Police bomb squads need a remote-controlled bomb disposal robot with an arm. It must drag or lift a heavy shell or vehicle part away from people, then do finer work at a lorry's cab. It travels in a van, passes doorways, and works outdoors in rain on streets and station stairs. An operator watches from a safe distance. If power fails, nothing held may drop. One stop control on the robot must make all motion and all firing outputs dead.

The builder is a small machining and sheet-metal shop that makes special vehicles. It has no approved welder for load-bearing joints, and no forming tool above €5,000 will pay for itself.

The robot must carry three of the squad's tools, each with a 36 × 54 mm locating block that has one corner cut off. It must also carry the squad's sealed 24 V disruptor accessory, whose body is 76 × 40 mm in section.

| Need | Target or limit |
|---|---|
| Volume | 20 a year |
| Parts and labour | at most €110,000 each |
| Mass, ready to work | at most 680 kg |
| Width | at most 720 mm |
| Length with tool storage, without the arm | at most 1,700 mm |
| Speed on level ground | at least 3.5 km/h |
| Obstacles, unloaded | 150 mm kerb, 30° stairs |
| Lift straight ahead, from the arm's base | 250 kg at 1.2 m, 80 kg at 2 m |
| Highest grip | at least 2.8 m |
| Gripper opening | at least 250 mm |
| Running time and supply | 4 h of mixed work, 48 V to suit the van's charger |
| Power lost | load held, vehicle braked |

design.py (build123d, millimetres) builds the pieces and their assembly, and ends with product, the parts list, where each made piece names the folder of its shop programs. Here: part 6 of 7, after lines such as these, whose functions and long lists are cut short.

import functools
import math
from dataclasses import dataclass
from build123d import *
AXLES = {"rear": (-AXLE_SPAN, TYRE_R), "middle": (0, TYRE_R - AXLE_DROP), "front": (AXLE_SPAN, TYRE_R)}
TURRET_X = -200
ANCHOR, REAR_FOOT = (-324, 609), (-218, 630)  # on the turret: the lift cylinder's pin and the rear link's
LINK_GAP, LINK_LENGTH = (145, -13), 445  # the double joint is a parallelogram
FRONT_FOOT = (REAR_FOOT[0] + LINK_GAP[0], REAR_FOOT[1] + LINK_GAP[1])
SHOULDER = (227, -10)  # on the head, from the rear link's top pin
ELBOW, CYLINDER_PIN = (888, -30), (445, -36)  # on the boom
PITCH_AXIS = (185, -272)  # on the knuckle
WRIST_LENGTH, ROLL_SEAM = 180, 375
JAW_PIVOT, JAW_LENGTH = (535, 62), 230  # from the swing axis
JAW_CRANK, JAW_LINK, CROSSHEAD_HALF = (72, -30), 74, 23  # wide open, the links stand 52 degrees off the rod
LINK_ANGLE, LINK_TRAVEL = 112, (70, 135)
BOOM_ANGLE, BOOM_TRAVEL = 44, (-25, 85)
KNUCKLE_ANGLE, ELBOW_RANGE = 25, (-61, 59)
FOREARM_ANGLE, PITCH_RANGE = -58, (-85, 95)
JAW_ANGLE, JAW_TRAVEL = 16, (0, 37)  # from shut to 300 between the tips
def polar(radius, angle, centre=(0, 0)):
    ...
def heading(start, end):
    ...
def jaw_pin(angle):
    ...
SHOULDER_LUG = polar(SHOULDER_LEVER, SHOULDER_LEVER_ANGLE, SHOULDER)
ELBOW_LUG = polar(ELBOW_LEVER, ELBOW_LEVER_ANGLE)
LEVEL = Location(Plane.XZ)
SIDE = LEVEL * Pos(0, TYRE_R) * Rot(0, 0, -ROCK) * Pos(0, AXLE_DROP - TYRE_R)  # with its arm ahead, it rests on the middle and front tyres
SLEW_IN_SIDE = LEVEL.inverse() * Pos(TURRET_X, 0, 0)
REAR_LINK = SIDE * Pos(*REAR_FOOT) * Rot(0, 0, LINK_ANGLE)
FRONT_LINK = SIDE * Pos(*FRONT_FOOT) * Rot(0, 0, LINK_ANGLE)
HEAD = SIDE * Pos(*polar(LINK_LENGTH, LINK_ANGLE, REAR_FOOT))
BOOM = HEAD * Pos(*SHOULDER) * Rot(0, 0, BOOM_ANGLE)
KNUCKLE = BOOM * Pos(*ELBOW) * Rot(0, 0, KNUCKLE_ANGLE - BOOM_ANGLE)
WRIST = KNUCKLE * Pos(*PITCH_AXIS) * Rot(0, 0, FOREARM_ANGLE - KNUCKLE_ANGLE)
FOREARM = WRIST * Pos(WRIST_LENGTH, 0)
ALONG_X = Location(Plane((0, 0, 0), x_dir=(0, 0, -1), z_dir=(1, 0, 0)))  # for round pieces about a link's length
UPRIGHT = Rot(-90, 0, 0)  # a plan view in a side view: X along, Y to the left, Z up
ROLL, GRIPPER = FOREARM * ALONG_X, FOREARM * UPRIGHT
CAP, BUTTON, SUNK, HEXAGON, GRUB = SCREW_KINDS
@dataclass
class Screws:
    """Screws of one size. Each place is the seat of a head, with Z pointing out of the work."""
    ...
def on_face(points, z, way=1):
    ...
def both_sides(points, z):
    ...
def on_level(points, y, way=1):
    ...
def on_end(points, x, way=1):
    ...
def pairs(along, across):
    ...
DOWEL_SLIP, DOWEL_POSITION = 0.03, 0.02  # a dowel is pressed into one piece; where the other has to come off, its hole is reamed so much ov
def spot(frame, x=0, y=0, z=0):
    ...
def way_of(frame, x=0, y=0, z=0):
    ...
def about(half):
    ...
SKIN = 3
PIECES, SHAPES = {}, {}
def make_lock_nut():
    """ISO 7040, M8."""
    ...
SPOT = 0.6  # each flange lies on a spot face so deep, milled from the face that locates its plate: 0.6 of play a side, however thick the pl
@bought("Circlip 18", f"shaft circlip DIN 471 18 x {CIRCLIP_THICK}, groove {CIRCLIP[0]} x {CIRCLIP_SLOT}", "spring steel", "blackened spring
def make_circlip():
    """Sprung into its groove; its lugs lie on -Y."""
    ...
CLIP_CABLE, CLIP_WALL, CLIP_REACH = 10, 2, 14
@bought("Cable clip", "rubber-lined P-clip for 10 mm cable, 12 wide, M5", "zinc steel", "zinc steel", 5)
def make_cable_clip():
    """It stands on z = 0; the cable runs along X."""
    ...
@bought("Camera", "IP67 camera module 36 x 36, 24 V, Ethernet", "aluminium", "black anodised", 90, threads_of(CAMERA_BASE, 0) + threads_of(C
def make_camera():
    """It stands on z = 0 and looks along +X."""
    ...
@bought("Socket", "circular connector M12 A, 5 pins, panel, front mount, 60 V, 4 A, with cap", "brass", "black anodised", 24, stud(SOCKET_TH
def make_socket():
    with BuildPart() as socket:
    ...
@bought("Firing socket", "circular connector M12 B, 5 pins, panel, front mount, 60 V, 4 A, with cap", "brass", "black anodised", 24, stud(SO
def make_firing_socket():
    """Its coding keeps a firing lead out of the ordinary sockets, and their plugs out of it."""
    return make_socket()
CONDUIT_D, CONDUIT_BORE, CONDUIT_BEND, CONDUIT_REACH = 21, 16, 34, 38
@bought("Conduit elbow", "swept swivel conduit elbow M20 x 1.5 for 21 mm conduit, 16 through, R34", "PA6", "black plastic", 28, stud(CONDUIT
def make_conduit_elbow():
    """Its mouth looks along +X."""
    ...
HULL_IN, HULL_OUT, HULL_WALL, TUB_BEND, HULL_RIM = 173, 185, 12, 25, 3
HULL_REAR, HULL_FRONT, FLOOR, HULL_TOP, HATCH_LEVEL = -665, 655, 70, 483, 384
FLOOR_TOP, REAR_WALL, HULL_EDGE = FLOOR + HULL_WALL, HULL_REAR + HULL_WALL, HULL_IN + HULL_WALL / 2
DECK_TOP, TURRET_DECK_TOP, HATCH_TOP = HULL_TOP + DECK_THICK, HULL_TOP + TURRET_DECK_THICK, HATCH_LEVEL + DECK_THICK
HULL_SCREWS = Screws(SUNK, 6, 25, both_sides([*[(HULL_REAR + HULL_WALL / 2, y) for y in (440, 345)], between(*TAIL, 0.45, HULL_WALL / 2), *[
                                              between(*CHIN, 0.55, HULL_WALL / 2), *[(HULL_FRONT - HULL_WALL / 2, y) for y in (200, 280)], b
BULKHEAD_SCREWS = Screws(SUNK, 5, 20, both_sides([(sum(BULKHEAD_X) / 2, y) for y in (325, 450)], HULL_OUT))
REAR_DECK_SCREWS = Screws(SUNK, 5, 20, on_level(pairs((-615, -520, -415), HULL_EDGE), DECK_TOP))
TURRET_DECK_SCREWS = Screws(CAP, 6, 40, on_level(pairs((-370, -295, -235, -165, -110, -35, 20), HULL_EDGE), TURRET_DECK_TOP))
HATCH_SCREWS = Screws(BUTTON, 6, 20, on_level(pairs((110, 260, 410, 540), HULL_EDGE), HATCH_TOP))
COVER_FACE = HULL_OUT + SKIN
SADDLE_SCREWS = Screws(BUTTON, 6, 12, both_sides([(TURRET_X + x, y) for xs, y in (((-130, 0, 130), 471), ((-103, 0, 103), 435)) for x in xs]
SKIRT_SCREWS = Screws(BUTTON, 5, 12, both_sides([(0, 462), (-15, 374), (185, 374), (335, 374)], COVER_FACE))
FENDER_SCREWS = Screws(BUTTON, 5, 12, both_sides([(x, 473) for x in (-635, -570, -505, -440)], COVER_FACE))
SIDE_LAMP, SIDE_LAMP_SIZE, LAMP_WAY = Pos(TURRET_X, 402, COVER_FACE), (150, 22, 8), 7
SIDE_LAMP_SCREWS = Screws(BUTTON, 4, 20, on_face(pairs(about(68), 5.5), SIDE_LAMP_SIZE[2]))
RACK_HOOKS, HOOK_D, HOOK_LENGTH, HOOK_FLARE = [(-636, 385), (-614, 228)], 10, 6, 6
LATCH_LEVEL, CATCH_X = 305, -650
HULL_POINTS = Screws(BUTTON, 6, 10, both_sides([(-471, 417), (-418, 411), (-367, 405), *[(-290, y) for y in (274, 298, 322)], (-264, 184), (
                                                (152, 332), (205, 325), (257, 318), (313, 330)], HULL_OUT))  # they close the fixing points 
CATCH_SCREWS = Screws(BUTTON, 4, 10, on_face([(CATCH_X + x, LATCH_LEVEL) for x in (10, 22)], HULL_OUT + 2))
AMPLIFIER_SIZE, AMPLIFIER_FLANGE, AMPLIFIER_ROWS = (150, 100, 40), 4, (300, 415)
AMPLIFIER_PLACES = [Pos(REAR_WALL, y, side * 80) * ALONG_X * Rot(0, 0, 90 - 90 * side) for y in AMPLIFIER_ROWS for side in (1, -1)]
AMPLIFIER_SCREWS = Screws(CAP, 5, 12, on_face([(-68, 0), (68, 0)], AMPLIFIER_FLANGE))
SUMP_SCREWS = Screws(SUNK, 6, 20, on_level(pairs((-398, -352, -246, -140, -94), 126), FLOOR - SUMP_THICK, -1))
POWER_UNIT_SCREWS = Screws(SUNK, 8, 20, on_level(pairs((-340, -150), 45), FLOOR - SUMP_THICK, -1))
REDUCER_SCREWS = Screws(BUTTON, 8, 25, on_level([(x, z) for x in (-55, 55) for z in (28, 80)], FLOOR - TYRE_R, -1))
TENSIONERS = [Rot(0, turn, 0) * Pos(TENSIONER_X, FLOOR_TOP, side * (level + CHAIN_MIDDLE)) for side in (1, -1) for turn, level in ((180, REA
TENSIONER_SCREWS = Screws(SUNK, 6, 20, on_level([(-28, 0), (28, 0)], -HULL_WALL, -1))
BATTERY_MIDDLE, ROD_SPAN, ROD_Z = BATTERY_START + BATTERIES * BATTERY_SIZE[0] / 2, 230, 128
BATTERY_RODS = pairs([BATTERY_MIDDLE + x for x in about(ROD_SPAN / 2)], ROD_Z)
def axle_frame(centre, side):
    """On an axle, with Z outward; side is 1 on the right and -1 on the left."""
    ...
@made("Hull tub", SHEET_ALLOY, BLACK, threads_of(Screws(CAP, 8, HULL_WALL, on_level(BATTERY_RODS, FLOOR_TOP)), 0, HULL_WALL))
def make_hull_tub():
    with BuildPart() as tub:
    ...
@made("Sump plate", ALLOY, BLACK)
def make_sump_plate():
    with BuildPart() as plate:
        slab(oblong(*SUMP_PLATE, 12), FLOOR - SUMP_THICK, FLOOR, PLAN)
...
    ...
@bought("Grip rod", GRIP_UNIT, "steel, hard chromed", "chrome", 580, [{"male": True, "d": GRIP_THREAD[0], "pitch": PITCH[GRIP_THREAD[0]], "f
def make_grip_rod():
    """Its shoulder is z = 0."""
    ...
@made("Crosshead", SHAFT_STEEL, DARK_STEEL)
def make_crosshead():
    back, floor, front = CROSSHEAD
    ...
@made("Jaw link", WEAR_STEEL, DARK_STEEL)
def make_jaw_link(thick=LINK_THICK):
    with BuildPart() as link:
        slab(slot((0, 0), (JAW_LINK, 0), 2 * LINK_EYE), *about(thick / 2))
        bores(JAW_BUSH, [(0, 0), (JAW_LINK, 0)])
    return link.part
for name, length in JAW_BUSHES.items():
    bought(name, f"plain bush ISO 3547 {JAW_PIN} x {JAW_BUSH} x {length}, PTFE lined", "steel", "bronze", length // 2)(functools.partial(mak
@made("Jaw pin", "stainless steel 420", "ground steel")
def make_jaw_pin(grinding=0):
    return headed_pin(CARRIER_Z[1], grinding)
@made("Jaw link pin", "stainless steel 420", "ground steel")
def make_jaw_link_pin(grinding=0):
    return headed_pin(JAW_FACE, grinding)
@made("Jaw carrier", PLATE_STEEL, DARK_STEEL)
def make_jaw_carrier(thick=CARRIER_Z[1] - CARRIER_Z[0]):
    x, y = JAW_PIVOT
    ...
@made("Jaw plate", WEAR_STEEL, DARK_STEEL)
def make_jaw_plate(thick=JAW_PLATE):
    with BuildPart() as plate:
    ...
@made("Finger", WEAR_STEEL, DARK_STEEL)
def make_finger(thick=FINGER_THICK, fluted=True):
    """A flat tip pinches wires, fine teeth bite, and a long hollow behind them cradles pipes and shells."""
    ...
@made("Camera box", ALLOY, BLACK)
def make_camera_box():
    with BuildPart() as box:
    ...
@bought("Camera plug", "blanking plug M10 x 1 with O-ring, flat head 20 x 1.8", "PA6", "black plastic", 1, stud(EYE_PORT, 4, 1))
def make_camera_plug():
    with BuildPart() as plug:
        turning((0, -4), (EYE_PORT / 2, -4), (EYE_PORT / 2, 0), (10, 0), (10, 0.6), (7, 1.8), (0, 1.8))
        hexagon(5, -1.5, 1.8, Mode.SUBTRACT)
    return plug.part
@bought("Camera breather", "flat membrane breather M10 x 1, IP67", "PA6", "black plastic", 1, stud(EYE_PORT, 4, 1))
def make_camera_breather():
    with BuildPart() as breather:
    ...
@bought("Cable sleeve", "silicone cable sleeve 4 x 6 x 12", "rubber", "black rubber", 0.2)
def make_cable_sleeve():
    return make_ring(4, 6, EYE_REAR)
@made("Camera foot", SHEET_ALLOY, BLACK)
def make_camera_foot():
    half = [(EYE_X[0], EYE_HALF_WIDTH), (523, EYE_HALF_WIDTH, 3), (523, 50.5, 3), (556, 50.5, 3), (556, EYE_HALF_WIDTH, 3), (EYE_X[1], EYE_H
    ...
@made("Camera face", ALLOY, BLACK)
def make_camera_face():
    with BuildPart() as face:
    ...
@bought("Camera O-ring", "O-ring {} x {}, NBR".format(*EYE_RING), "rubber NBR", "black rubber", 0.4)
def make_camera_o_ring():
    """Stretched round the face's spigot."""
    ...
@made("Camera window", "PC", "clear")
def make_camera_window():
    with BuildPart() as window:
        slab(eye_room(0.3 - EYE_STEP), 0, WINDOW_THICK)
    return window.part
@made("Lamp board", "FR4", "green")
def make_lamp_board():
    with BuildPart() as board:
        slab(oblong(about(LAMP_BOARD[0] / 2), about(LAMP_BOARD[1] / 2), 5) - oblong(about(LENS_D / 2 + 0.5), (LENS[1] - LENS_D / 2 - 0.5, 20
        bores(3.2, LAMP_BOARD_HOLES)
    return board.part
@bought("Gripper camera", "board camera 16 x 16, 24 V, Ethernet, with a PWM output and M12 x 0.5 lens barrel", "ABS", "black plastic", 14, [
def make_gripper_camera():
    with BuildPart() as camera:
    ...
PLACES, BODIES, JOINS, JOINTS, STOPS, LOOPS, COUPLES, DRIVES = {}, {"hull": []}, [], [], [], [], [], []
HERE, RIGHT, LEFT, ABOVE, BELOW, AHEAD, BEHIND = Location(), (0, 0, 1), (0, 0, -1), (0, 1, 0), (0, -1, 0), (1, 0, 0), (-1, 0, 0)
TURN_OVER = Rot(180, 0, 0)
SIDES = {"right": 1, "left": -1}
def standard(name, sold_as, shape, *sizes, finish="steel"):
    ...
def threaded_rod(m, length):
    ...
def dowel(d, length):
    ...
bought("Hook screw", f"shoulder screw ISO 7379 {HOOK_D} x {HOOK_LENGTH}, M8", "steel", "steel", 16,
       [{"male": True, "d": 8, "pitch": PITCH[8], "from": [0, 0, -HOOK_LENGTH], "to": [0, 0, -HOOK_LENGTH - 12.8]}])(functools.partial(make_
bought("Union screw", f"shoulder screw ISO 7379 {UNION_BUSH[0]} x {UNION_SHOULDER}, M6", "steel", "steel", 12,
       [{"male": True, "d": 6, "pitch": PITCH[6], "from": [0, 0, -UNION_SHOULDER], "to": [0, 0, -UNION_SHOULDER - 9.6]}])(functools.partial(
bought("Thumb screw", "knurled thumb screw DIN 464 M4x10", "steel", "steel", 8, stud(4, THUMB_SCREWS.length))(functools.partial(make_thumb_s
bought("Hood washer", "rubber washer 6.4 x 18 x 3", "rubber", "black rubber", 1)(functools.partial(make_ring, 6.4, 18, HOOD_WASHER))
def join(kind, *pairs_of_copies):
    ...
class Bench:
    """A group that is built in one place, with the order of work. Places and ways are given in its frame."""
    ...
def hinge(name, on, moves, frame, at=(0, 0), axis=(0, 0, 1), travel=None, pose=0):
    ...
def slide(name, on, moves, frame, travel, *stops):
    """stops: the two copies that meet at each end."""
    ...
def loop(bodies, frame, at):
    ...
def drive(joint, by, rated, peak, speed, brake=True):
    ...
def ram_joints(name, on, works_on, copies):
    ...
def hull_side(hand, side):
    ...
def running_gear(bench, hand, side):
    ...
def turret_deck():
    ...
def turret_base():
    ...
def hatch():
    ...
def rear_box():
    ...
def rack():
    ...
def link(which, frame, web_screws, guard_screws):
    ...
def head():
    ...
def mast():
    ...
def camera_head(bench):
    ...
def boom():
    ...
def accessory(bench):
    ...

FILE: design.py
def knuckle():
    bench, left, right, lever, roof = (Bench(name, "knuckle", KNUCKLE) for name in ("knuckle", "left knuckle side", "right knuckle side", "left elbow lever", "knuckle roof"))
    bench.put("Knuckle web")
    left.put("Left knuckle side")
    left.manifold(KNUCKLE_MANIFOLD, KNUCKLE_FITTINGS)
    bench.take(left, LEFT)
    axis, actuator = Pos(*PITCH_AXIS), Bench("pitch actuator", "knuckle", KNUCKLE)
    pitch = actuator.unit(None, ("Pitch shaft", axis), ("Pitch actuator", KNUCKLE.inverse() * WRIST, "wrist"), ("Right pitch brake", axis), ("Left pitch brake", axis))[:2]
    actuator.put("Small hose fitting", *[axis * port for port in PITCH_PORTS], travel=40)
    bench.take(actuator, RIGHT)
    right.put("Right knuckle side")
    right.board(KNUCKLE_DRIVER, KNUCKLE_GLANDS)
    bench.take(right, RIGHT)
    bench.put("Pitch cap", *PITCH_ENDS, travel=60)
    across = Pos(0, 0, -sum(LUG_Z))
    levers = bench.put("Elbow lever", way=BEHIND) + lever.put("Elbow lever", across)
    lever.potted("Junction box", across * LEVER_JUNCTION)
    bench.take(lever, BEHIND)
    bench.screw(KNUCKLE_WEB_SCREWS, PITCH_SCREWS.at(*PITCH_ENDS), LEVER_SCREWS)
    bench.bushes("Elbow bush", both_sides([(0, 0)], LUG_Z[1] - SPOT), levers)
    for hand, side in SIDES.items():
        bench.put(f"{hand.title()} knuckle panel", way=(0, 0, side), travel=60)
    bench.put("Knuckle band", Pos(0, 0, KNUCKLE_Z[1]), way=RIGHT, travel=60)
    bench.put("Knuckle band", Pos(0, 0, -KNUCKLE_FACE), way=LEFT, travel=60)
    bench.screw(KNUCKLE_PANEL_SCREWS, BAND_SCREWS)
    bench.put("Conduit elbow", *KNUCKLE_CONDUITS, travel=60)
    roof.put("Knuckle roof")
    roof.camera(KNUCKLE_CAMERA, KNUCKLE_CAMERA_SCREWS)
    bench.take(roof, (1, 1, 0))
    bench.put("Roof lid", ROOF_LID, travel=60)
    bench.screw(ROOF_SCREWS, ROOF_LID_SCREWS.at(ROOF_LID))
    return bench, pitch


def roll_drive():
    bench, rotor, motor = Bench("roll drive", "forearm", ROLL), Bench("roll rotor", "roll rotor", ROLL), Bench("roll motor", "forearm", ROLL)
    ahead, behind = RIGHT, LEFT
    _, output, wave = bench.unit(None, ("Roll reducer",), ("Roll reducer output", HERE, "gripper"), ("Roll reducer input", HERE, "roll rotor"))
    (shaft,), (magnets,) = rotor.put("Roll rotor shaft"), rotor.put("Roll magnet ring", way=behind, travel=100)
    bench.take(rotor, behind, 100)
    bench.screw(ROTOR_SCREWS, body="roll rotor")
    housing, = motor.put("Roll motor housing")
    outer, inner = motor.unit(ahead, ("Rotor bearing outer",), ("Rotor bearing inner", HERE, "roll rotor"), travel=100)
    stator, = motor.put("Roll stator", travel=100)
    grommet, = motor.put("Motor grommet", *on_end([(0, MOTOR_WAY)], 42), travel=30)
    bench.take(motor, behind, 150)
    _, hub = bench.unit(behind, ("Roll brake",), ("Roll brake hub", HERE, "roll rotor"), travel=100)
    _, ring = bench.unit(behind, ("Roll encoder",), ("Roll encoder ring", HERE, "roll rotor"), travel=100)
    spool = bench.put("Roll spool", body="gripper", travel=100)
    bench.screw(SPOOL_SCREWS, body="gripper")
    bench.dowels(SPOOL_PIN, on_face(SPOOL_PINS, SPINDLE_TAIL - 1), spool, "gripper")
    bench.unit(behind, ("Roll union",), ("Roll union lance", HERE, "gripper"))
    bench.screw(STACK_SCREWS)
    join("glue", (magnets, shaft), (stator, housing), (hub, shaft), (ring, shaft))  # retaining compound
    join("press", (outer, housing), (inner, shaft), (grommet, housing))
    hinge("gripper roll", "forearm", "gripper", ROLL * Pos(0, 0, CUP_SEATS[1]))
    hinge("roll rotor", "forearm", "roll rotor", ROLL * Pos(0, 0, STACK[0]))
    COUPLES.append({"follows": "roll rotor", "drive": "gripper roll", "ratio": -ROLL_RATIO, "between": [wave, output], "unit": True})
    drive("gripper roll", (stator, magnets), 140, 220, 60)
    return bench


def jaw(hand, flip):
    frame = GRIPPER * flip * Pos(*JAW_PIVOT) * Rot(0, 0, JAW_ANGLE)
    bench = Bench(f"{hand} jaw", f"{hand} jaw", frame)
    bench.put("Finger")
    for side in (1, -1):
        bench.put("Jaw plate", Pos(0, 0, side * (JAW_FACE - JAW_PLATE / 2)), way=(0, 0, side))
    bench.screw(JAW_SCREWS)
    start = (CROSSHEAD_X, CROSSHEAD_HALF)
    bar = Bench(f"{hand} jaw link", f"{hand} jaw link", GRIPPER * flip * Pos(*start) * Rot(0, 0, heading(start, jaw_pin(JAW_ANGLE))))
    bar.bushes("Jaw link bush", on_face([(0, 0), (JAW_LINK, 0)], -JAW_BUSHES["Jaw link bush"] / 2), bar.put("Jaw link") * 2)
    bench.take(bar, BELOW)
    bench.clipped_pin("Jaw link pin", JAW_FACE, Pos(*JAW_CRANK) * flip)
    hinge(f"{hand} jaw", "gripper", f"{hand} jaw", GRIPPER * flip, JAW_PIVOT)
    hinge(f"{hand} jaw link", "crosshead", f"{hand} jaw link", GRIPPER * flip, start)
    loop([f"{hand} jaw link", f"{hand} jaw"], GRIPPER * flip, jaw_pin(JAW_ANGLE))
    return bench


def gripper_camera():
    bench, face = Bench("gripper camera", "gripper", GRIPPER), Bench("camera face", "gripper", GRIPPER * EYE_BACK)
    plate, = face.put("Camera face")
    face.put("Camera O-ring", Pos(0, 0, EYE_GROOVE / 2), way=LEFT, travel=20)
    face.put("Board spacer", *on_face(LAMP_BOARD_HOLES, 0, -1), travel=30)
    face.put("Lamp board", Pos(0, 0, -BOARD_SPACER - BOARD_THICK), way=LEFT, travel=40)
    face.screw(LAMP_BOARD_SCREWS)
    face.put("Gripper camera", Pos(*LENS), way=LEFT, travel=40)
    join("glue", (*face.put("Camera window", Pos(0, 0, EYE_FACE), travel=20), plate))
    (box,), (sleeve,) = bench.put("Camera box"), bench.put("Cable sleeve", Pos(EYE_X[0], 0, EYE_WAY[0]) * ROLL_IN_PLAN, way=BEHIND, travel=30)
    join("press", (sleeve, box))
    bench.take(face, AHEAD, 80)
    for name, place in zip(("Camera plug", "Camera breather"), EYE_PORTS):
        bench.put(name, place, travel=20)
    bench.put("Camera foot", travel=40)
    bench.screw(EYE_SIDE_SCREWS, EYE_FOOT_SCREWS)
    return bench


def gripper_front():
    bench = Bench("gripper front", "gripper", GRIPPER)
    bench.put("Gripper yoke", ROLL_IN_PLAN)
    grip = bench.unit(BEHIND, ("Grip cylinder", ROLL_IN_PLAN), ("Grip rod", Pos(CROSSHEAD_X + CROSSHEAD[0], 0) * ROLL_IN_PLAN, "crosshead"))
    bench.screw(GRIP_SCREWS.at(ROLL_IN_PLAN))
    bench.put("Crosshead", Pos(CROSSHEAD_X, 0), way=AHEAD, body="crosshead", travel=60)
    for hand, flip in (("left", HERE), ("right", TURN_OVER)):
        bench.take(jaw(hand, flip), AHEAD, 200)
    for side in (1, -1):
        bench.clipped_pin("Jaw link pin", JAW_FACE, Pos(CROSSHEAD_X, side * CROSSHEAD_HALF) * Rot(0, 0, -90), "crosshead")
    for level, flip in (("upper", HERE), ("lower", TURN_OVER)):
        carrier = Bench(f"{level} jaw carrier", "gripper", GRIPPER * flip)
        carrier.bushes("Jaw bush", on_face(pairs(JAW_PIVOT[:1], JAW_PIVOT[1]), CARRIER_Z[0] + JAW_BUSH_SEAT, -1), carrier.put("Jaw carrier", Pos(0, 0, sum(CARRIER_Z) / 2)) * 2)
        bench.take(carrier, tuple(way_of(flip, 0, 0, 1)), 100)
    bench.screw(CARRIER_SCREWS.at(ROLL_IN_PLAN))
    for side in (1, -1):
        bench.clipped_pin("Jaw pin", CARRIER_Z[1], Pos(JAW_PIVOT[0], side * JAW_PIVOT[1]) * Rot(0, 0, 90 - 90 * side))
    slide("grip", "gripper", "crosshead", GRIPPER * Pos(CROSSHEAD_X, 0), GRIP_TRAVEL, ("Finger-1", "Finger-2"), grip)
    drive("grip", grip, 47000, 55000, 4)  # 4.6 kN at the teeth of shut jaws; the pressure sensor sets less
    return bench


def forearm():
    bench, left = Bench("forearm", "forearm", FOREARM), Bench("left forearm side", "forearm", FOREARM)
    nose, = bench.put("Forearm nose", ALONG_X)
    front, rear = ALONG_X * Pos(0, 0, CUP_SEATS[1]), ALONG_X * Pos(0, 0, CUP_SEATS[0]) * TURN_OVER
    front_cup, front_cone = bench.unit(AHEAD, ("Roll bearing cup", front), ("Roll bearing cone", front, "gripper"), travel=80)
    seal, = bench.put("Roll seal", ALONG_X * Pos(0, 0, NOSE_END - ROLL_SEAL[1]), travel=40)
    spindle, = bench.put("Roll spindle", ALONG_X, body="gripper", travel=120)
    rear_cup, _ = bench.unit(BEHIND, ("Roll bearing cup", rear), ("Roll bearing cone", rear, "gripper"), travel=100)
    bench.put("Spindle nut", ALONG_X * Pos(0, 0, NUT_FACE) * TURN_OVER, body="gripper", travel=80)
    join("press", (front_cup, nose), (rear_cup, nose), (seal, nose), (front_cone, spindle))
    bench.take(roll_drive(), BEHIND, 400)
    bench.screw(WAVE_SCREWS.at(ALONG_X))
    bench.screw(LANCE_SCREW.at(ALONG_X), body="gripper")
    bench.dowels(NOSE_DOWEL, on_level(NOSE_DOWELS, FOREARM_TOP[0]) + on_level(NOSE_DOWELS, FOREARM_BOTTOM[1], -1), [nose])
    bench.put("Nose cover", ALONG_X, travel=200)
    bench.screw(NOSE_COVER_SCREWS)
    bench.put("Gripper body", ALONG_X, body="gripper", travel=80)
    bench.screw(PALM_SCREWS.at(ALONG_X), body="gripper")
    bench.put("Forearm bottom", way=BELOW)
    bench.put("Forearm wall", way=ABOVE)
    actuator = Bench("swing actuator", "forearm", FOREARM)
    swing = actuator.unit(None, ("Swing shaft",), ("Swing actuator", Pos(-WRIST_LENGTH, 0), "wrist"), ("Upper swing brake",), ("Lower swing brake",))[:2]
    actuator.put("Small hose fitting", *SWING_PORTS, travel=40)
    actuator.dowels(SWING_DOWEL, SWING_ENDS[0] + SWING_ENDS[1], swing[:1])
    bench.take(actuator, ABOVE)
    bench.put("Forearm top", way=ABOVE)
    (cover,), (post_pin,) = bench.put("Swing cap", SWING_CAP_PLACE), bench.put(dowel(*SWING_POST), SWING_CAP_PLACE * Pos(SWING_POST_X, 0), travel=60)
    join("press", (post_pin, cover))
    bench.screw(NOSE_BOTTOM_SCREWS, NOSE_TOP_SCREWS, SWING_BOTTOM_SCREWS, SWING_TOP_SCREWS, FOREARM_POINTS)
    left.put("Left forearm side")
    left.put("Roll driver", ROLL_DRIVER)
    left.screw(ROLL_DRIVER_SCREWS.at(ROLL_DRIVER))
    bench.take(left, LEFT)
    bench.put("Right forearm side")
    for hand, side in SIDES.items():
        bench.put(f"{hand.title()} forearm panel", way=(0, 0, side))
    bench.screw(FOREARM_TOP_SCREWS, FOREARM_PANEL_SCREWS, NOSE_SIDE_SCREWS, WALL_SCREWS, WALL_PANEL_SCREWS)
    bench.put("Conduit elbow", *FOREARM_CONDUITS, travel=60)
    bench.put("Socket", *FOREARM_SOCKETS, travel=40)
    for z in LANCE_RINGS[::-1]:
        bench.put("Lance O-ring", ALONG_X * Pos(0, 0, z), body="gripper", travel=60)
    bench.take(gripper_front(), AHEAD, 200)
    bench.screw(YOKE_SCREWS.at(ALONG_X), body="gripper")
    bench.take(gripper_camera(), BELOW, 100)
    bench.put("Thumb screw", *THUMB_SCREWS.at(UPRIGHT).places, body="gripper", travel=60)
    return bench, swing

def chassis(robot):
    robot.put("Hull tub")
    robot.put("Amplifier", *AMPLIFIER_PLACES, travel=200)
    robot.screw(AMPLIFIER_SCREWS.at(*AMPLIFIER_PLACES))
    nut = standard("Lock nut M8", "ISO7040 M8", make_lock_nut)
    robot.put("Battery tray", way=RIGHT)
    for end, place in zip(("front", "rear"), FRAME_HALVES):
        half = Bench(f"{end} half of the battery frame", "hull", SIDE * place)
        frame, = half.put("Battery frame")
        join("glue", *[(foam, frame) for foam in half.put("Battery foam", *FOAM_PLACES, travel=20)])
        robot.take(half, RIGHT)
    robot.put(threaded_rod(8, BATTERY_ROD), *on_level(BATTERY_RODS, FLOOR + BATTERY_ROD))
    robot.put("Chain tensioner", *TENSIONERS, way=ABOVE)
    robot.screw(TENSIONER_SCREWS.at(*TENSIONERS))
    robot.put("Reducer shim", *[axle_frame(AXLES["rear"], side) for side in SIDES.values()], way=ABOVE, travel=100)
    for place in BATTERY_PLACES[::-1]:
        robot.put("Battery", place, path=[(0, 12, 0), (BATTERY_PLACES[0].position.X - place.position.X - 1, 0, 0), (0, 400, 0)])
    robot.put(nut, *on_level(BATTERY_RODS, TRAY_TOP + FRAME_THICK), travel=260)
    clamp = Bench("battery clamp", "hull", SIDE)
    bar, = clamp.put("Battery clamp")
    clamp.put("Main fuse", FUSE)
    clamp.screw(module_screws(FUSE_SIZE).at(FUSE))
    join("glue", (*clamp.put("Battery pad", *on_level([(BATTERY_MIDDLE, 0)], CLAMP_BOTTOM, -1), travel=20), bar))
    robot.take(clamp, ABOVE)
    robot.put(nut, *on_level(BATTERY_RODS, CLAMP_BOTTOM + CLAMP_THICK), travel=60)
    for hand, side in SIDES.items():
        robot.take(hull_side(hand, side), path=[(0, 5, 0), (0, 0, 800 * side)])  # its chains are lifted over the tensioners' cheeks
    robot.put("Bulkhead", way=ABOVE)
    robot.screw(HULL_SCREWS, HULL_POINTS, BULKHEAD_SCREWS, REDUCER_SCREWS.at(*[axle_frame(AXLES["rear"], side) for side in SIDES.values()]))
    for group, screws in ((turret_deck(), TURRET_DECK_SCREWS), (hatch(), HATCH_SCREWS), (rear_box(), REAR_DECK_SCREWS)):
        robot.take(group, ABOVE)
        robot.screw(screws)
    sump = Bench("sump", "hull", SIDE)  # with the hull on trestles, the power unit's hoses hang out through the floor, and are coupled before it goes in
    sump.put("Sump plate")
    sump.put("Power unit", way=ABOVE)
    sump.screw(POWER_UNIT_SCREWS)
    robot.take(sump, BELOW, 200)
    robot.screw(SUMP_SCREWS)
    robot.put("Oil filler", *on_level([FILLER], TURRET_DECK_TOP), travel=60)  # the tank's hose is drawn up through its hole, and pushed on first
    robot.put("Tall hood mount", *on_level(DECK_MOUNTS, TURRET_DECK_TOP), travel=60)
    robot.put("Saddle cover", way=ABOVE)
    lamps = [SIDE_LAMP, Pos(0, 0, -2 * COVER_FACE) * SIDE_LAMP * TURN_OVER]
    robot.put("Side lamp", *lamps)
    robot.put("Skirt", Pos(0, 0, HULL_OUT), way=RIGHT)
    robot.put("Skirt", Pos(0, 0, -COVER_FACE), way=LEFT)
    robot.screw(SADDLE_SCREWS, SIDE_LAMP_SCREWS.at(*lamps), SKIRT_SCREWS)
    robot.put("Hood", UPRIGHT)
    washers = on_level(HATCH_MOUNTS, HATCH_TOP + HATCH_MOUNT_HEIGHT + SKIN) + on_level(DECK_MOUNTS, TURRET_DECK_TOP + DECK_MOUNT_HEIGHT + SKIN)
    robot.put("Hood washer", *washers, travel=60)
    robot.screw(Screws(BUTTON, 6, 12, [place * Pos(0, 0, HOOD_WASHER) for place in washers]))
    robot.put("Hook screw", *both_sides(RACK_HOOKS, HULL_OUT + HOOK_LENGTH), travel=60)
    robot.put("Latch catch", Pos(CATCH_X, LATCH_LEVEL, HULL_OUT))
    robot.screw(CATCH_SCREWS)
    robot.put("Right fender", LEVEL.inverse() * RIGHT_FENDER, way=RIGHT)
    robot.put("Left fender", LEVEL.inverse() * LEFT_FENDER, way=LEFT)
    robot.screw(FENDER_SCREWS)
    robot.take(rack(), path=[(0, RACK_LIFT, 0), (-300, 0, 0)])
    robot.put("Rack latch", LATCH, path=[(3.5, 0, 0), (0, 0, 200)])
    robot.screw(LATCH_SCREWS.at(LATCH))
    return [tyre for hand, side in SIDES.items() for tyre in running_gear(robot, hand, side)]


def arm(robot):
    def at(body, frame):
        bench = Bench(body, body, frame)
        bench.steps = robot.steps
        return bench

    turret, rear_link, front_link, top, spar, wrist = (at(*pair) for pair in (("turret", SIDE), ("rear link", REAR_LINK), ("front link", FRONT_LINK), ("head", HEAD), ("boom", BOOM), ("wrist", WRIST)))
    turret.take(turret_base(), ABOVE)
    turret.screw(INNER_RING_SCREWS.at(SLEW_IN_SIDE), STEM_SCREWS.at(SLEW_IN_SIDE))
    rear_link.take(link("rear", REAR_LINK, REAR_WEB_SCREWS, REAR_GUARD_SCREWS), AHEAD)
    front_link.take(link("front", FRONT_LINK, FRONT_WEB_SCREWS, FRONT_GUARD_SCREWS), AHEAD)
    lift = turret.ram("Lift", (*polar(1, heading(ANCHOR, RAMS["Lift"].eye)), 0))
    turret.put("Turret pin", *on_face(TURRET_PINS, 0))
    turret.caps(both_sides(TURRET_PINS, CHEEK_Z[1]))
    top.take(head(), ABOVE)
    for bench in (rear_link, front_link):
        bench.put("Link pin", Pos(*LINK_TOP))
        bench.caps(both_sides([LINK_TOP], GUARD_FACE))
    rear_link.put("Link cover", way=ABOVE, travel=100)
    rear_link.screw(BACK_COVER_SCREWS)
    group, rams = boom()
    spar.take(group, AHEAD)
    top.put("Shoulder pin", Pos(*SHOULDER))
    top.caps(both_sides([SHOULDER], SHOULDER_FACE))
    top.rod_pin(SHOULDER_LUG, SHOULDER_LOCK)
    group, pitch = knuckle()
    spar.take(group, AHEAD)
    spar.put("Boom pin", Pos(*ELBOW))
    at("knuckle", KNUCKLE).rod_pin(ELBOW_LUG, ELBOW_LOCK)
    discs = both_sides([ELBOW], BOOM_Z[1])
    spar.put("Elbow disc", *discs, travel=100)
    spar.screw(ELBOW_DISC_SCREWS.at(*discs))
    group, swing = forearm()
    wrist.take(group, AHEAD)
    wrist.dowels(WRIST_DOWEL, PITCH_CASE_DOWELS, pitch[1:])
    wrist.dowels(WRIST_DOWEL, SWING_CASE_DOWELS, swing[1:])
    wrist.put("Wrist plate", HERE, TURN_OVER)
    wrist.screw(PITCH_CASE_SCREWS, SWING_CASE_SCREWS)
    accessory(spar)
    group, dome = mast()
    top.take(group, ABOVE)
    top.screw(MAST_SCREWS)
    camera_head(top)
    top.take(dome, ABOVE)
    top.screw(POST_SCREW)

    hinge("double joint", "turret", "rear link", SIDE, REAR_FOOT, travel=LINK_TRAVEL, pose=LINK_ANGLE)
    hinge("front link", "turret", "front link", SIDE, FRONT_FOOT)
    hinge("head", "rear link", "head", HEAD)
    loop(["front link", "head"], HEAD, LINK_GAP)
    hinge("shoulder", "head", "boom", BOOM, travel=BOOM_TRAVEL, pose=BOOM_ANGLE)
    hinge("elbow", "boom", "knuckle", KNUCKLE, travel=ELBOW_RANGE)
    hinge("pitch", "knuckle", "wrist", WRIST, travel=PITCH_RANGE)
    hinge("swing", "wrist", "forearm", FOREARM, axis=ABOVE, travel=about(90))
    ram_joints("Lift", "turret", "rear link", lift)
    ram_joints("Shoulder", "boom", "head", rams["Shoulder"])
    ram_joints("Elbow", "boom", "knuckle", rams["Elbow"])
    # Rated is 180 bar and peak 210. A cylinder's figure is its push at the best lever
    for joint, by, rated, peak, speed in (("double joint", lift, 3500, 4100, 10), ("shoulder", rams["Shoulder"], 5800, 6700, 10), ("elbow", rams["Elbow"], 6600, 7700, 12),
                                          ("pitch", pitch, 2300, 2680, 20), ("swing", swing[::-1], 1800, 2100, 20)):
        drive(joint, by, rated, peak, speed)


def parents_first(joints):
    ordered, reached = [], {"hull"}
    while len(ordered) < len(joints):
        ordered += [joint for joint in joints if joint["on"] in reached and joint not in ordered]
        reached |= {joint["moves"] for joint in ordered}
    return ordered

def copies(name):
    piece = SHAPES[name]()
    return [place * piece for place in PLACES[name]]


def close_holes(d, points):
    return [{"at": [round(v, 3) + 0.0 for v in point], "d": d, "size": "H7", "position": DOWEL_POSITION} for point in points]


def swing_plate_tolerances(levels, seat):
    """It lies on the shaft's flange, is centred by the pilot and clocked by the dowels."""
    pilot, *pins = [(x, sum(levels) / 2, z) for x, z in ((0, 0), *SWING_DOWELS)]
    return {"general": "ISO 2768-mK", "datums": [[SWING_FLANGE[0] / 2, seat, 0], [SWING_PILOT[0] / 2, pilot[1], 0]], "features": close_holes(SWING_PILOT[0], [pilot]) + close_holes(SWING_PIN_HOLE, pins)}


TOLERANCES = {"Wrist plate": {"general": "ISO 2768-mK", "datums": [[WRIST_JOINT, 0, WRIST_Z[0]]], "features": close_holes(WRIST_PIN_HOLE, [(x, WRIST_PIN_Y, sum(WRIST_Z) / 2) for x in WRIST_COLUMNS])},
              "Forearm top": swing_plate_tolerances(FOREARM_TOP, FOREARM_TOP[0]), "Forearm bottom": swing_plate_tolerances(FOREARM_BOTTOM, FOREARM_BOTTOM[1]),
              # Each of these pairs is screwed up, and its dowel holes are reamed through the first piece into the second
              "together": [["Turret wheel", "Turret shaft"], *(["Turret base", foot] for foot in ("Left turret cheek", "Right turret cheek", "Cylinder lug")),
                           *(["Head plate", cheek] for cheek in ("Left head cheek", "Right head cheek")), ["Forearm bottom", "Forearm nose"],
                           *(pair for side in ("Left boom side", "Right boom side") for pair in ([side, "Boom spine"], ["Boom belly", side]))]}

# ---------------------------------------------------------------- Cables and hoses

FRAMES = {"hull": SIDE, "turret": SIDE, "rear link": REAR_LINK, "front link": FRONT_LINK, "head": HEAD, "boom": BOOM, "knuckle": KNUCKLE, "wrist": WRIST, "forearm": FOREARM, "gripper": FOREARM,
          "camera drum": HEAD * PAN, "zoom camera": HEAD * PAN,
          **{f"{name.lower()} barrel": ram.place for name, ram in RAMS.items()}}
LIVE, SHEATH, MOTOR_LEAD, HOSE, CONDUIT = "#a3261d rubber", "black rubber", "#d9731a rubber", "#232326 rubber", "#1d2a33 plastic"
LEAST_BEND = 3.4  # times the cable's diameter


def cable(d, finish, *route):
    """Led through corners (x, y, z), which are rounded. They lie on the hull, until a body's name says otherwise."""
    body, bodies, corners = "hull", [], []
    for item in route:
        if isinstance(item, str):
            body = item
        else:
            bodies.append(body)
            corners.append(Vector(spot(FRAMES[body], *item)))
    runs = [b - a for a, b in zip(corners, corners[1:])]
    ways = [run.normalized() for run in runs]
    halves = [math.radians(a.get_angle(b)) / 2 for a, b in zip(ways, ways[1:])]
    needs = [0, *(LEAST_BEND * d * math.tan(half) for half in halves), 0]
    rooms = [run.length / max(a + b, 1e-6) for run, a, b in zip(runs, needs, needs[1:])]
    through = [(bodies[0], corners[0], ways[0])]
    for k, half in enumerate(halves, 1):
        back, before, after = needs[k] * min(rooms[k - 1], rooms[k], 2.2 if d == CONDUIT_D else 1.6), ways[k - 1], ways[k]
        middle = corners[k] + (after - before) * (back / 2 / (1 + math.cos(half)))
        through += [(bodies[k], corners[k] - before * back, before), (bodies[k], middle, (before + after).normalized()), (bodies[k], corners[k] + after * back, after)]
    through.append((bodies[-1], corners[-1], ways[-1]))
    through = [here for here, after in zip(through, through[1:]) if (here[1] - after[1]).length > 1] + through[-1:]
    return {"d": d, "finish": finish, "through": [[body, [round(v, 2) for v in point], [round(v, 4) for v in way]] for body, point, way in through]}


def jumpers():
    """Short straight links: battery to battery, amplifier to amplifier (plus, minus and CAN), coil to coil, and in each driver box the bus's cores of the sensors' cable."""
    lug, face = BATTERY_TOP + TERMINAL_HEIGHT + 5, REAR_WALL + AMPLIFIER_SIZE[2] - 2
    middles = [place.position.X for place in BATTERY_PLACES]
    links = [cable(10, SHEATH, (a, lug, side * TERMINALS[1][1]), (b, lug, side * TERMINALS[1][1])) for a, b, side in zip(middles, middles[1:], (1, -1, 1))]
    for d, finish, rise, z in ((10, LIVE, -26, 36), (10, SHEATH, 0, -36), (6, SHEATH, 22, 26)):
        links += [cable(d, finish, (face, y + rise, 23), (face, y + rise, -23)) for y in AMPLIFIER_ROWS]
        links.append(cable(d, finish, (face, AMPLIFIER_ROWS[0] + 42, z), (face, AMPLIFIER_ROWS[1] - 42, z)))
    for body, place, driver in (("rear link", LINK_MANIFOLD, LINK_DRIVER), ("knuckle", KNUCKLE_MANIFOLD, KNUCKLE_DRIVER)):
        links.append(cable(2.5, SHEATH, body, spot(driver, *polar(4, 55, SENSOR_PLUG), DRIVER_BOX[2] - BOX_ROOF - 1), spot(driver, -BUS_PLUG[0], 0, 18)))
        x, y = polar(COIL_D / 2, 50)
        links += [cable(4, SHEATH, body, *[spot(place, side * along, y, MANIFOLD_SIZE[2] + sum(coil) / 2) for along in (x, VALVE_PITCH - x)]) for side in (1, -1) for coil in COILS]
    return links


HOSE_LANES = [-16 + 8.5 * k for k in range(6)]  # side by side between the head's levers, to the right of the harness


def slack_loop(lane):
    """The way of a hose from the rear link over the head's pins. Its S between the links gives 150 of slack; head and shoulder take 110 of it."""
    z = HOSE_LANES[lane]
    return "rear link", (352, -64, z), (288, -64, z), (288, -133, z), "head", (110, -20, z), (126, 16, z), (226, 21, z)


def lead_out(fitting, run):
    """The mouth of a fitting, and a corner so far straight on from it."""
    name, place = fitting
    if name in FITTINGS:
        return [spot(place, 0, 0, FITTINGS[name][2] + t) for t in (0, run)]
    return [spot(place, ELBOW_REACH + t, 0, ELBOWS[name][2]) for t in (0, run)]


def lead_in(fitting, run):
    return lead_out(fitting, run)[::-1]


def through_gland(place, run):
    """From a driver board out through an elbow gland, to a corner so far beyond its mouth."""
    reach, high = GLAND_ELBOW
    return [*(spot(place, 0, 0, z) for z in (-18, -1, high)), spot(place, reach + run, 0, high)]


def under_bridge(lane):
    return [(TURRET_X + x + past, BRIDGE_Z[0] - CLIP_WALL - CLIP_CABLE / 2, -LEAD_LANES[lane]) for x, past in zip(LEAD_CLIP_X, about(45))]


def lift_loop(line, apex, back, side):
    """The way of a hose to the lift cylinder. Its barrel slides 75 toward the link's foot and 42 toward its top, and the loop rolls half as far under it."""
    mouth, _ = lead_out(LINK_FITTINGS["lift"][line], 0)
    ram = RAMS["Lift"]
    port = (ram.neck + 10 + PORT_BLOCK[0], ram.tube / 2 + PORT_BLOCK[1] - 6, side)
    return "rear link", mouth, (apex, *mouth[1:]), (apex, -12, back), (apex - 80, -8, back), "lift barrel", (port[0] + 30, *port[1:]), port


def conduit_mouth(place, run):
    return [spot(place, CONDUIT_REACH + t, 0, CONDUIT_BEND) for t in (0, run)]


def in_elbow(place, inward, aside=0):
    """The bend and the end of a line in a conduit elbow; from there it runs on inside the conduit."""
    radius = CONDUIT_BEND - inward
    short = radius * math.tan(math.pi / 8)
    return [spot(place, x, aside, z) for x, z in ((inward, short), (CONDUIT_BEND - short, radius), (CONDUIT_BEND, radius))]


IN_CONDUIT = ((3, -3.2), (3, 3.2), (-3.6, 0))  # two hoses and a cable
PITCH_FITTINGS, SWING_FITTINGS = [("Small hose fitting", Pos(*PITCH_AXIS) * port) for port in PITCH_PORTS], [("Small hose fitting", port) for port in SWING_PORTS]
KNUCKLE_WAYS, FOREARM_WAYS = ([[in_elbow(place, *line) for line in IN_CONDUIT] for place in places] for places in (KNUCKLE_CONDUITS, FOREARM_CONDUITS))


# Supply rails
#   48 V, 120 A: four batteries in series, 150 A fuse, isolator, contactor unit; 25 mm2 to the four amplifiers, whose current limits keep the sum under the fuse.
#   48 V, 10 A: from behind the contactors, through a fuse in the converter's block, the slip ring and the three junction boxes, to the roll driver; 1.5 mm2.
#   48 V, 20 A in: the charging socket, through its own fuse in that block, to the isolator's side of the contactors; the charger stands outside.
#   24 V, 10 A, always on: the converter, with its plus from ahead of the contactors; computer, radio, lamps, four of the eight cameras (hull, boom and knuckle), Ethernet switches.
#   24 V, 10 A, switched by the contactor unit: brakes, valve drivers, pan and tilt drives, the mast's three cameras, and the gripper camera with its lamp board.
#   24 V, 5 A, armed: from the switched rail through the arming switch, on a core of its own, to the firing module, which has no other supply.
#     The three 24 V rails pass the slip ring in 1.5 mm2; each port of a junction box has a fuse for its cable.
#   Oil, 5 l/min at 180 bar: the power unit, through the turret's union to two manifolds of three valves.
# Drivers
#   Lower amplifiers (120 A peak): the travel motors (60 A peak), with their brakes and encoders.
#   Upper amplifiers: on the right the pump's motor (55 A peak), on the left the turret's motor (20 A peak), brake and encoder.
#   Valve driver on the rear link: six coils of 0.8 A for lift, shoulder and elbow, and the lift cylinder's position sensor.
#   Valve driver in the knuckle: six coils for pitch, swing and grip, and the pitch sensor.
#   Roll driver (30 A peak): the roll motor (12 A peak, 8 A from the rail), brake and encoder, the union's absolute encoder and grip pressure sensor, the swing sensor and the forearm's sockets.
#   Pan and tilt drives: their own drivers, on CAN. Firing module: on CAN; it fires only with the arming switch on, the stop released, the valves at rest and the operator's command; one output to each of the boom's sockets.
#   Computer: CAN to all drivers and the cylinders' sensors, inputs for the oil sensors, Ethernet to the radio, the hull's two cameras and the arm.
#   Junction boxes: on the link, valve driver and mast (zoom, wide-angle and dome cameras); in the boom, camera, firing module and two cylinders' sensors; in the knuckle, valve driver, camera, roll driver and gripper camera.
#   Lamp board: switched 24 V, ground and the PWM output of the gripper camera, which pulses the computer's commands to the held tool through the infrared emitter.
#   The stop button's two contacts open two contactors in series and the switched 24 V: the drives are cut, the brakes close, the valves centre, and the firing module, the mast's three cameras and the infrared emitter are dead.
#   The contactors close only after the precharge, and never while the charger is plugged in.
# A sheathed cable holds all the cores of its unit, plus and minus among them; a camera's holds 24 V and Ethernet.
CABLES = [
    *jumpers(),
    # 48 V: battery to fuse, isolator, contactor and amplifiers, and the return
    cable(10, LIVE, (139, 338, -85), (174, 358, -70), (177, 360, -14)),
    cable(10, LIVE, (177, 360, 14), (169, 364, 77), (90, 352, 89), (0, 355, 90), (-299, 375, 88), (-438, 387, 23), (-447, 528, 23), (-468, 572, 59), (-470, 613, 63)),
    cable(10, LIVE, (-464, 613, 77), (-464, 594, 77), (-446, 570, 80), (-446, 551, 80)),
    cable(10, LIVE, (-508, 525, 55), (-508, 525, 0), (-508, 440, 0), (-570, 430, 32), (-613, 430, 32)),
    cable(10, SHEATH, (529, 338, -85), (460, 360, -91), (0, 350, -91), (-280, 370, -91), (-400, 335, 0), (-540, 330, 0), (-575, 330, -32), (-613, 330, -32)),
    # Amplifiers to the travel motors, the pump and the turret motor; the thin ones reach encoders and brakes
    cable(12, MOTOR_LEAD, (-613, 300, 34), (-589, 303, 34), (-554, 305, 51), (-534, 305, 54)),
    cable(6, SHEATH, (-613, 280, 32), (-583, 285, 36), (-580, 334, 71), (-563, 455, 58), (-513, 461, 54)),
    cable(12, MOTOR_LEAD, (-613, 300, -34), (-591, 303, -32), (-554, 306, -51), (-534, 305, -54)),
    cable(6, SHEATH, (-613, 280, -32), (-582, 285, -36), (-576, 333, -71), (-562, 456, -57), (-513, 461, -54)),
    cable(12, MOTOR_LEAD, (-613, 385, 34), (-562, 384, 39), (-555, 375, 128), (-396, 332, 131), (-335, 298, 13), (-340, 206, 0)),
    cable(9, MOTOR_LEAD, (-613, 385, -32), (-561, 384, -32), (-558, 385, -116), (-420, 392, -110), *under_bridge(0), (-85, 257, -58), (-50, 250, -39)),
    cable(6, SHEATH, (-613, 403, -32), (-561, 402, -35), (-557, 410, -120), (-419, 414, -116), *under_bridge(1), (-81, 306, -63), (-68, 180, -64), (-58, 180, -27)),
    # Rear box: the converter's plus and minus, its 24 V to the contactor unit and back, charging socket, computer, radio, stop button, antenna and rear camera
    cable(7, SHEATH, (-446, 551, 104), (-446, 590, 104), (-440, 590, 50), (-448, 580, -68), (-448, 541, -68)),
    cable(7, SHEATH, (-613, 425, -32), (-572, 430, -29), (-510, 455, -14), (-502, 508, -24), (-500, 515, -55)),
    cable(6, SHEATH, (-446, 551, 118), (-446, 602, 118), (-450, 602, -20), (-450, 592, -73), (-448, 541, -78)),
    cable(7, SHEATH, (-635, 605, -100), (-560, 605, -100), (-495, 590, -100), (-495, 533, -100)),
    cable(6, SHEATH, (-448, 541, -130), (-448, 585, -130), (-543, 585, -130), (-543, 556, -130)),
    cable(5, SHEATH, (-538, 556, -120), (-549, 590, -120), (-530, 625, -120), (-530, 722, -120), (-584, 722, -120), (-584, 628, -120), (-576, 625, -57), (-557, 593, 90), (-543, 536, 85)),
    cable(5, SHEATH, (-562, 667, 112), (-562, 585, 112), (-446, 580, 131), (-446, 551, 131)),
    cable(5, SHEATH, (-543, 536, 105), (-543, 599, 97), (-560, 628, 0), (-560, 715, 0), (-585, 785, 0), (-598, 826, 0), (-613, 828, 0)),
    cable(5, SHEATH, (-543, 556, 0), (-543, 608, -20), (-630, 608, 0), (-663, 608, 0)),
    # The arming switch: from the contactor unit's switched 24 V, and on to the harness's own core in the converter's block
    cable(4, SHEATH, (-446, 551, 92), (-449, 572, 94), (-501, 590, 31), (-590, 620, -44), (-621, 625, -44)),
    cable(4, SHEATH, (-621, 625, -52), (-590, 624, -52), (-490, 590, -62), (-452, 562, -60), (-448, 541, -62)),
    # Down into the hull: CAN and switched 24 V to the amplifiers, the arm's harness, front camera, side lamps and oil sensors
    cable(6, SHEATH, (-534, 552, -20), (-512, 552, -20), (-512, 465, -18), (-570, 448, -32), (-613, 448, -32)),
    cable(10, SHEATH, (-448, 541, -90), (-458, 588, -84), (-464, 588, -16), (-451, 401, -10), (-390, 300, -22), (-280, 250, -5), (-178, 255, 0), (-178, 308, 0)),
    cable(5, SHEATH, (-534, 552, -35), (-493, 545, -30), (-464, 475, -22), (-415, 404, -20), (-299, 385, -74), (80, 358, -76), (160, 374, -62), (400, 368, 1), (529, 359, 60), (530, 392, 60)),
    cable(4, SHEATH, (-448, 541, -105), (-448, 575, -105), (-438, 570, -28), (-438, 440, -28), (-400, 402, -120), (-200, 402, -140), (-200, 402, -188)),
    cable(4, SHEATH, (-448, 541, -116), (-448, 600, -116), (-436, 598, 32), (-436, 440, 32), (-400, 402, 120), (-200, 402, 140), (-200, 402, 188)),
    cable(5, SHEATH, (-534, 552, 15), (-494, 545, 15), (-475, 468, 12), (-424, 401, 3), (-330, 260, 47), (-229, 250, 56), (-222, 210, 54)),
    # The power unit's hoses, long enough to be coupled under the hull: pressure and return to the turret's union, and the filler's
    cable(12, HOSE, (-222, 222, 25), (-222, 294, 25), (-339, 313, 26), (-338, 341, 148), (-200, 340, 148), (-200, 340, 62)),
    cable(12, HOSE, (-222, 222, -25), (-222, 293, -25), (-339, 313, -27), (-339, 341, -148), (-200, 340, -148), (-200, 340, -62)),
    cable(14, HOSE, (-135, 222, -60), (-135, 300, -60), (-100, 330, -150), (12, 345, -130), (12, 468, -130)),
    # Pressure and return, from the turret's union through the rear link's manifold to the knuckle's
    cable(8, HOSE, "turret", (-207.5, 574, 4), (-207.5, 608, 4), "rear link", (-5, 61, 34), (44, 41, 39), *lead_in(LINK_FITTINGS["feed"][0], 50)),
    cable(8, HOSE, "turret", (-192.5, 574, 4), (-192.5, 598, 4), "rear link", (-8, -45, 40), (45, -27, 52), *lead_in(LINK_FITTINGS["feed"][1], 30)),
    cable(8, HOSE, "rear link", *lead_out(LINK_FITTINGS["onward"][0], 99), (304, 9, 43), (347, -13, 22), *slack_loop(4), "boom", (87, 1, 27), (125, 18, 36), (725, 18, 36), (774, -17, 25), (857, 51, 6), "knuckle", (16, 72, 18), *lead_in(KNUCKLE_FITTINGS["feed"][0], 91)),
    cable(8, HOSE, "rear link", *lead_out(LINK_FITTINGS["onward"][1], 141), (318, 7, 45), (355, -15, 27), *slack_loop(5), "boom", (59, -13, 27), (125, 18, 46), (725, 18, 46), (774, -35, 30), (850, 45, 18), "knuckle", (22, 51, 7), *lead_in(KNUCKLE_FITTINGS["feed"][1], 93)),
    # To the lift, shoulder and elbow cylinders
    cable(8, HOSE, *lift_loop(0, 268, -28, -9)),
    cable(8, HOSE, *lift_loop(1, 280, -40, 9)),
    cable(8, HOSE, "rear link", *lead_out(LINK_FITTINGS["shoulder"][0], 73), (295, 4, 66), (373, -10, 29), *slack_loop(1), "boom", (94, -27, -4), (125, 18, -7), (180, 18, -7), (220, -19, -48), "shoulder barrel", (138, 45, 8), (106, 48, 9)),
    cable(8, HOSE, "rear link", *lead_out(LINK_FITTINGS["shoulder"][1], 71), (299, -9, 44), (346, 3, 5), *slack_loop(2), "boom", (100, -25, 20), (125, 18, 4), (180, 18, 4), (249, -17, 25), "shoulder barrel", (136, 52, 9), (106, 48, -9)),
    cable(8, HOSE, "rear link", *lead_out(LINK_FITTINGS["elbow"][0], 140), (334, 14, 38), (349, -15, 13), *slack_loop(3), "boom", (80, -28, 27), (125, 18, 26), (180, 18, 26), (406, 7, 29), "elbow barrel", (26, 63, 6), (62, 48, 9)),
    cable(8, HOSE, "rear link", *lead_out(LINK_FITTINGS["elbow"][1], 117), (354, 6, 50), (356, -22, -5), *slack_loop(0), "boom", (92, -8, -21), (125, 18, -32), (180, 18, -32), (407, 13, -27), "elbow barrel", (24, 58, 3), (62, 48, -9)),
    # The arm's harness, from the union through the three junction boxes; it has its own loop beside the hoses'
    cable(10, SHEATH, "turret", (-200, 558, -9.5), (-200, 614, -9.5), "rear link", (1, 60, -45), (55, -9, -80), (100, -13, -72), (155, -13, -72)),
    cable(10, SHEATH, "rear link", (255, -13, -72), (344, -13, -72), (363, -84, -56), (261, -67, -54), (280, -160, -26), "head", (106, -25, -25), (135, 21, -26), (222, 17, -25), "boom", (69, -20, -25), (125, 17, -45), (180, 17, -45), (225, 12, -45)),
    cable(10, SHEATH, "boom", (325, 12, -45), (660, 17, -45), (725, 17, -45), (785, -26, -22), (860, 45, -16), "knuckle", (40, 62, -16), (128, 26, -23), (128, -11, -23)),
    # On the links: work lamps, valve driver, coils, lift cylinder's sensors, and the mast with its cameras
    cable(4, SHEATH, "turret", (-189, 558, -7), (-187, 590, -4), "front link", (-36, 7, 50), (22, -41, 86), (130, -51, 84), (196, -52, 79), (200, -52, 99)),
    cable(4, SHEATH, "turret", (-211, 558, -7), (-213, 588, -7), (-200, 610, -45), "front link", (-3, 41, -49), (35, -26, -87), (129, -50, -85), (196, -52, -80), (200, -52, -99)),
    cable(5, SHEATH, "rear link", (190, -12, -61), (170, -6, -40), (171, 56, -16), (171, 56, -88)),
    cable(5, SHEATH, "rear link", (215, 74, -92), (215, 74, -36), (254, 93, -12), (257, 95, 45), (257, 93, 71)),
    cable(4, SHEATH, "rear link", (246, 38, -92), (246, 38, -25), (300, 38, -44), (300, 6, -50), (200, 15, -49), "lift barrel", (110, 50, 44), (75, 37, 40), (75, 37, 18)),
    cable(6, SHEATH, "rear link", (248, -4, -72), (228, 26, -71), (378, 34, -58), "head", (63, -92, -27), (95, -5, 0), (95, 50, 0)),
    cable(5, SHEATH, "head", (95, 75, 45), (95, 75, 100), (60, 120, 122), (60, 220, 122), (87, 220, 122)),
    cable(5, SHEATH, "camera drum", (0, 0, 60), (0, 0, 86), (0, 33, 86)),
    # The tilt's lead lies in a wide loop under and behind the zoom camera, so that it flexes on a large radius
    cable(3, SHEATH, "camera drum", (-12, 33, 84), (-12, -22, 84), (-53, -22, 84), "zoom camera", (-57, -15, 135), (-34, -15, 135)),
    # In the boom: camera, cylinders' sensors, firing module with its three sockets, and the accessory's lead
    cable(5, SHEATH, "boom", (232, -1, -46), (230, -22, -45), (185, -48, -36), (190, -45, -63)),
    cable(4, SHEATH, "boom", (290, -1, -46), (294, -20, -46), (359, -4, -42), "shoulder barrel", (75, 48, 18)),
    cable(4, SHEATH, "boom", (318, -1, -47), (322, -16, -48), (400, 0, -48), (490, 0, -47), "elbow barrel", (95, 48, -40), (95, 48, -18)),
    cable(5, SHEATH, "boom", (275, 5, -37), (275, 5, 0), (275, 3, 37)),
    cable(4, SHEATH, "boom", (240, 6, 37), (236, 6, 18), (180, 2, 22), (180, 0, 53)),
    cable(4, SHEATH, "boom", (235, 2, 43), (210, 0, 38), (208, 0, 53)),
    cable(4, SHEATH, "boom", (235, -7, 44), (205, -20, 42), (198, -26, 53)),
    cable(5, SHEATH, "boom", (208, 0, 78), (208, 0, 110), (260, -40, 126), (300, -44, 126)),
    # In the knuckle: valve driver, coils, camera and pitch sensor
    cable(5, SHEATH, "knuckle", *through_gland(KNUCKLE_GLANDS[0], 28), (213, -17, -22), (195, -17, -23)),
    cable(5, SHEATH, "knuckle", *through_gland(KNUCKLE_GLANDS[1], 18), (220, -165, -12)),
    cable(5, SHEATH, "knuckle", (195, -27, -23), (222, -33, -23), (250, -62, -3), (248, -102, 0), (271, -102, 0)),
    cable(4, SHEATH, "knuckle", *through_gland(KNUCKLE_GLANDS[2], 16), (215, -183, 20), (197, -176, 40), (196, -191, 43)),
    # To the pitch actuator, and into the conduits: swing with the roll driver's feed, and grip with the gripper camera's
    cable(6, HOSE, "knuckle", *lead_out(KNUCKLE_FITTINGS["pitch"][0], 34), (108, -130, 39), *lead_in(PITCH_FITTINGS[0], 18)),
    cable(6, HOSE, "knuckle", *lead_out(KNUCKLE_FITTINGS["pitch"][1], 35), (130, -128, 41), *lead_in(PITCH_FITTINGS[1], 22)),
    cable(6, HOSE, "knuckle", *lead_out(KNUCKLE_FITTINGS["swing"][0], 12), (144, -136, 48), *KNUCKLE_WAYS[0][0]),
    cable(6, HOSE, "knuckle", *lead_out(KNUCKLE_FITTINGS["swing"][1], 10), (149, -139, 42), *KNUCKLE_WAYS[0][1]),
    cable(8, SHEATH, "knuckle", (163, -24, -15), (163, -24, 16), (155, -93, 18), (150, -133, 32), *KNUCKLE_WAYS[0][2]),
    cable(6, HOSE, "knuckle", *lead_out(KNUCKLE_FITTINGS["grip"][0], 45), (184, -134, 26), *KNUCKLE_WAYS[1][1]),
    cable(6, HOSE, "knuckle", *lead_out(KNUCKLE_FITTINGS["grip"][1], 28), (183, -141, 33), *KNUCKLE_WAYS[1][0]),
    cable(5, SHEATH, "knuckle", (187, -24, -15), (187, -24, 9), (181, -99, 20), (179, -131, 29), *KNUCKLE_WAYS[1][2]),
    # In the forearm: swing actuator, union, roll driver, motor, brake, encoders and sockets
    cable(6, HOSE, "forearm", *FOREARM_WAYS[0][0][::-1], (112, -6, 56), (113, 36, 31), *lead_in(SWING_FITTINGS[0], 21)),
    cable(6, HOSE, "forearm", *FOREARM_WAYS[0][1][::-1], (107, -9, 53), (114, 37, 21), *lead_in(SWING_FITTINGS[1], 23)),
    cable(8, SHEATH, "forearm", *FOREARM_WAYS[0][2][::-1], (112, -12, 51), (130, -62, 23), (113, -44, -53), (112, -26, -63)),
    cable(6, HOSE, "forearm", *FOREARM_WAYS[1][0][::-1], (148, -7, 63), (121, 15, 46), (116, 13, 29)),
    cable(6, HOSE, "forearm", *FOREARM_WAYS[1][1][::-1], (141, -7, 65), (119, -24, 42), (119, -22, 23)),
    cable(5, SHEATH, "forearm", *FOREARM_WAYS[1][2][::-1], (144, -10, 51), (132, -53, 44), (86, -44, 44), (90, -20, 25)),
    cable(5, MOTOR_LEAD, "forearm", (158, 14, -65), (188, 14, -65), (MOTOR_WAY, 0, -77), (MOTOR_WAY, 0, -42)),
    cable(4, SHEATH, "forearm", (143, 26, -63), (143, 48, -60), (143, 31, -31)),
    cable(4, SHEATH, "forearm", (155, 26, -63), (160, 48, -60), (160, 31, -31)),
    cable(5, SHEATH, "forearm", (102, 0, -63), (84, 0, -63), (84, 0, -32)),
    cable(4, SHEATH, "forearm", (110, 26, -63), (109, 53, -55), (89, 56, -17), (73, 56, -17)),
    cable(4, SHEATH, "forearm", (130, 26, -63), (130, 57, -60), (190, 56, 40), (204, 22, 52), (204, 22, 72)),
    cable(4, SHEATH, "forearm", (121, 26, -63), (121, 62, -60), (222, 60, 52), (230, -2, 56), (230, -2, 72)),
    # In the gripper: from the union's lance to the camera and its lamp board
    cable(4, SHEATH, "gripper", (402.5, -12, 0), (402.5, EYE_WAY[0], 0), (524, EYE_WAY[0], 0), (533, -50, 0)),
    cable(2.5, SHEATH, "gripper", (537, -51.5, 8), (537, -53.5, 26), (548, -54.5, 26)),
    # The two conduits that loop past the pitch and swing axes
    cable(CONDUIT_D, CONDUIT, "knuckle", *conduit_mouth(KNUCKLE_CONDUITS[1], 115), (440, -290, 118), "wrist", (150, 190, 128), "forearm", *conduit_mouth(FOREARM_CONDUITS[1], 105)[::-1]),
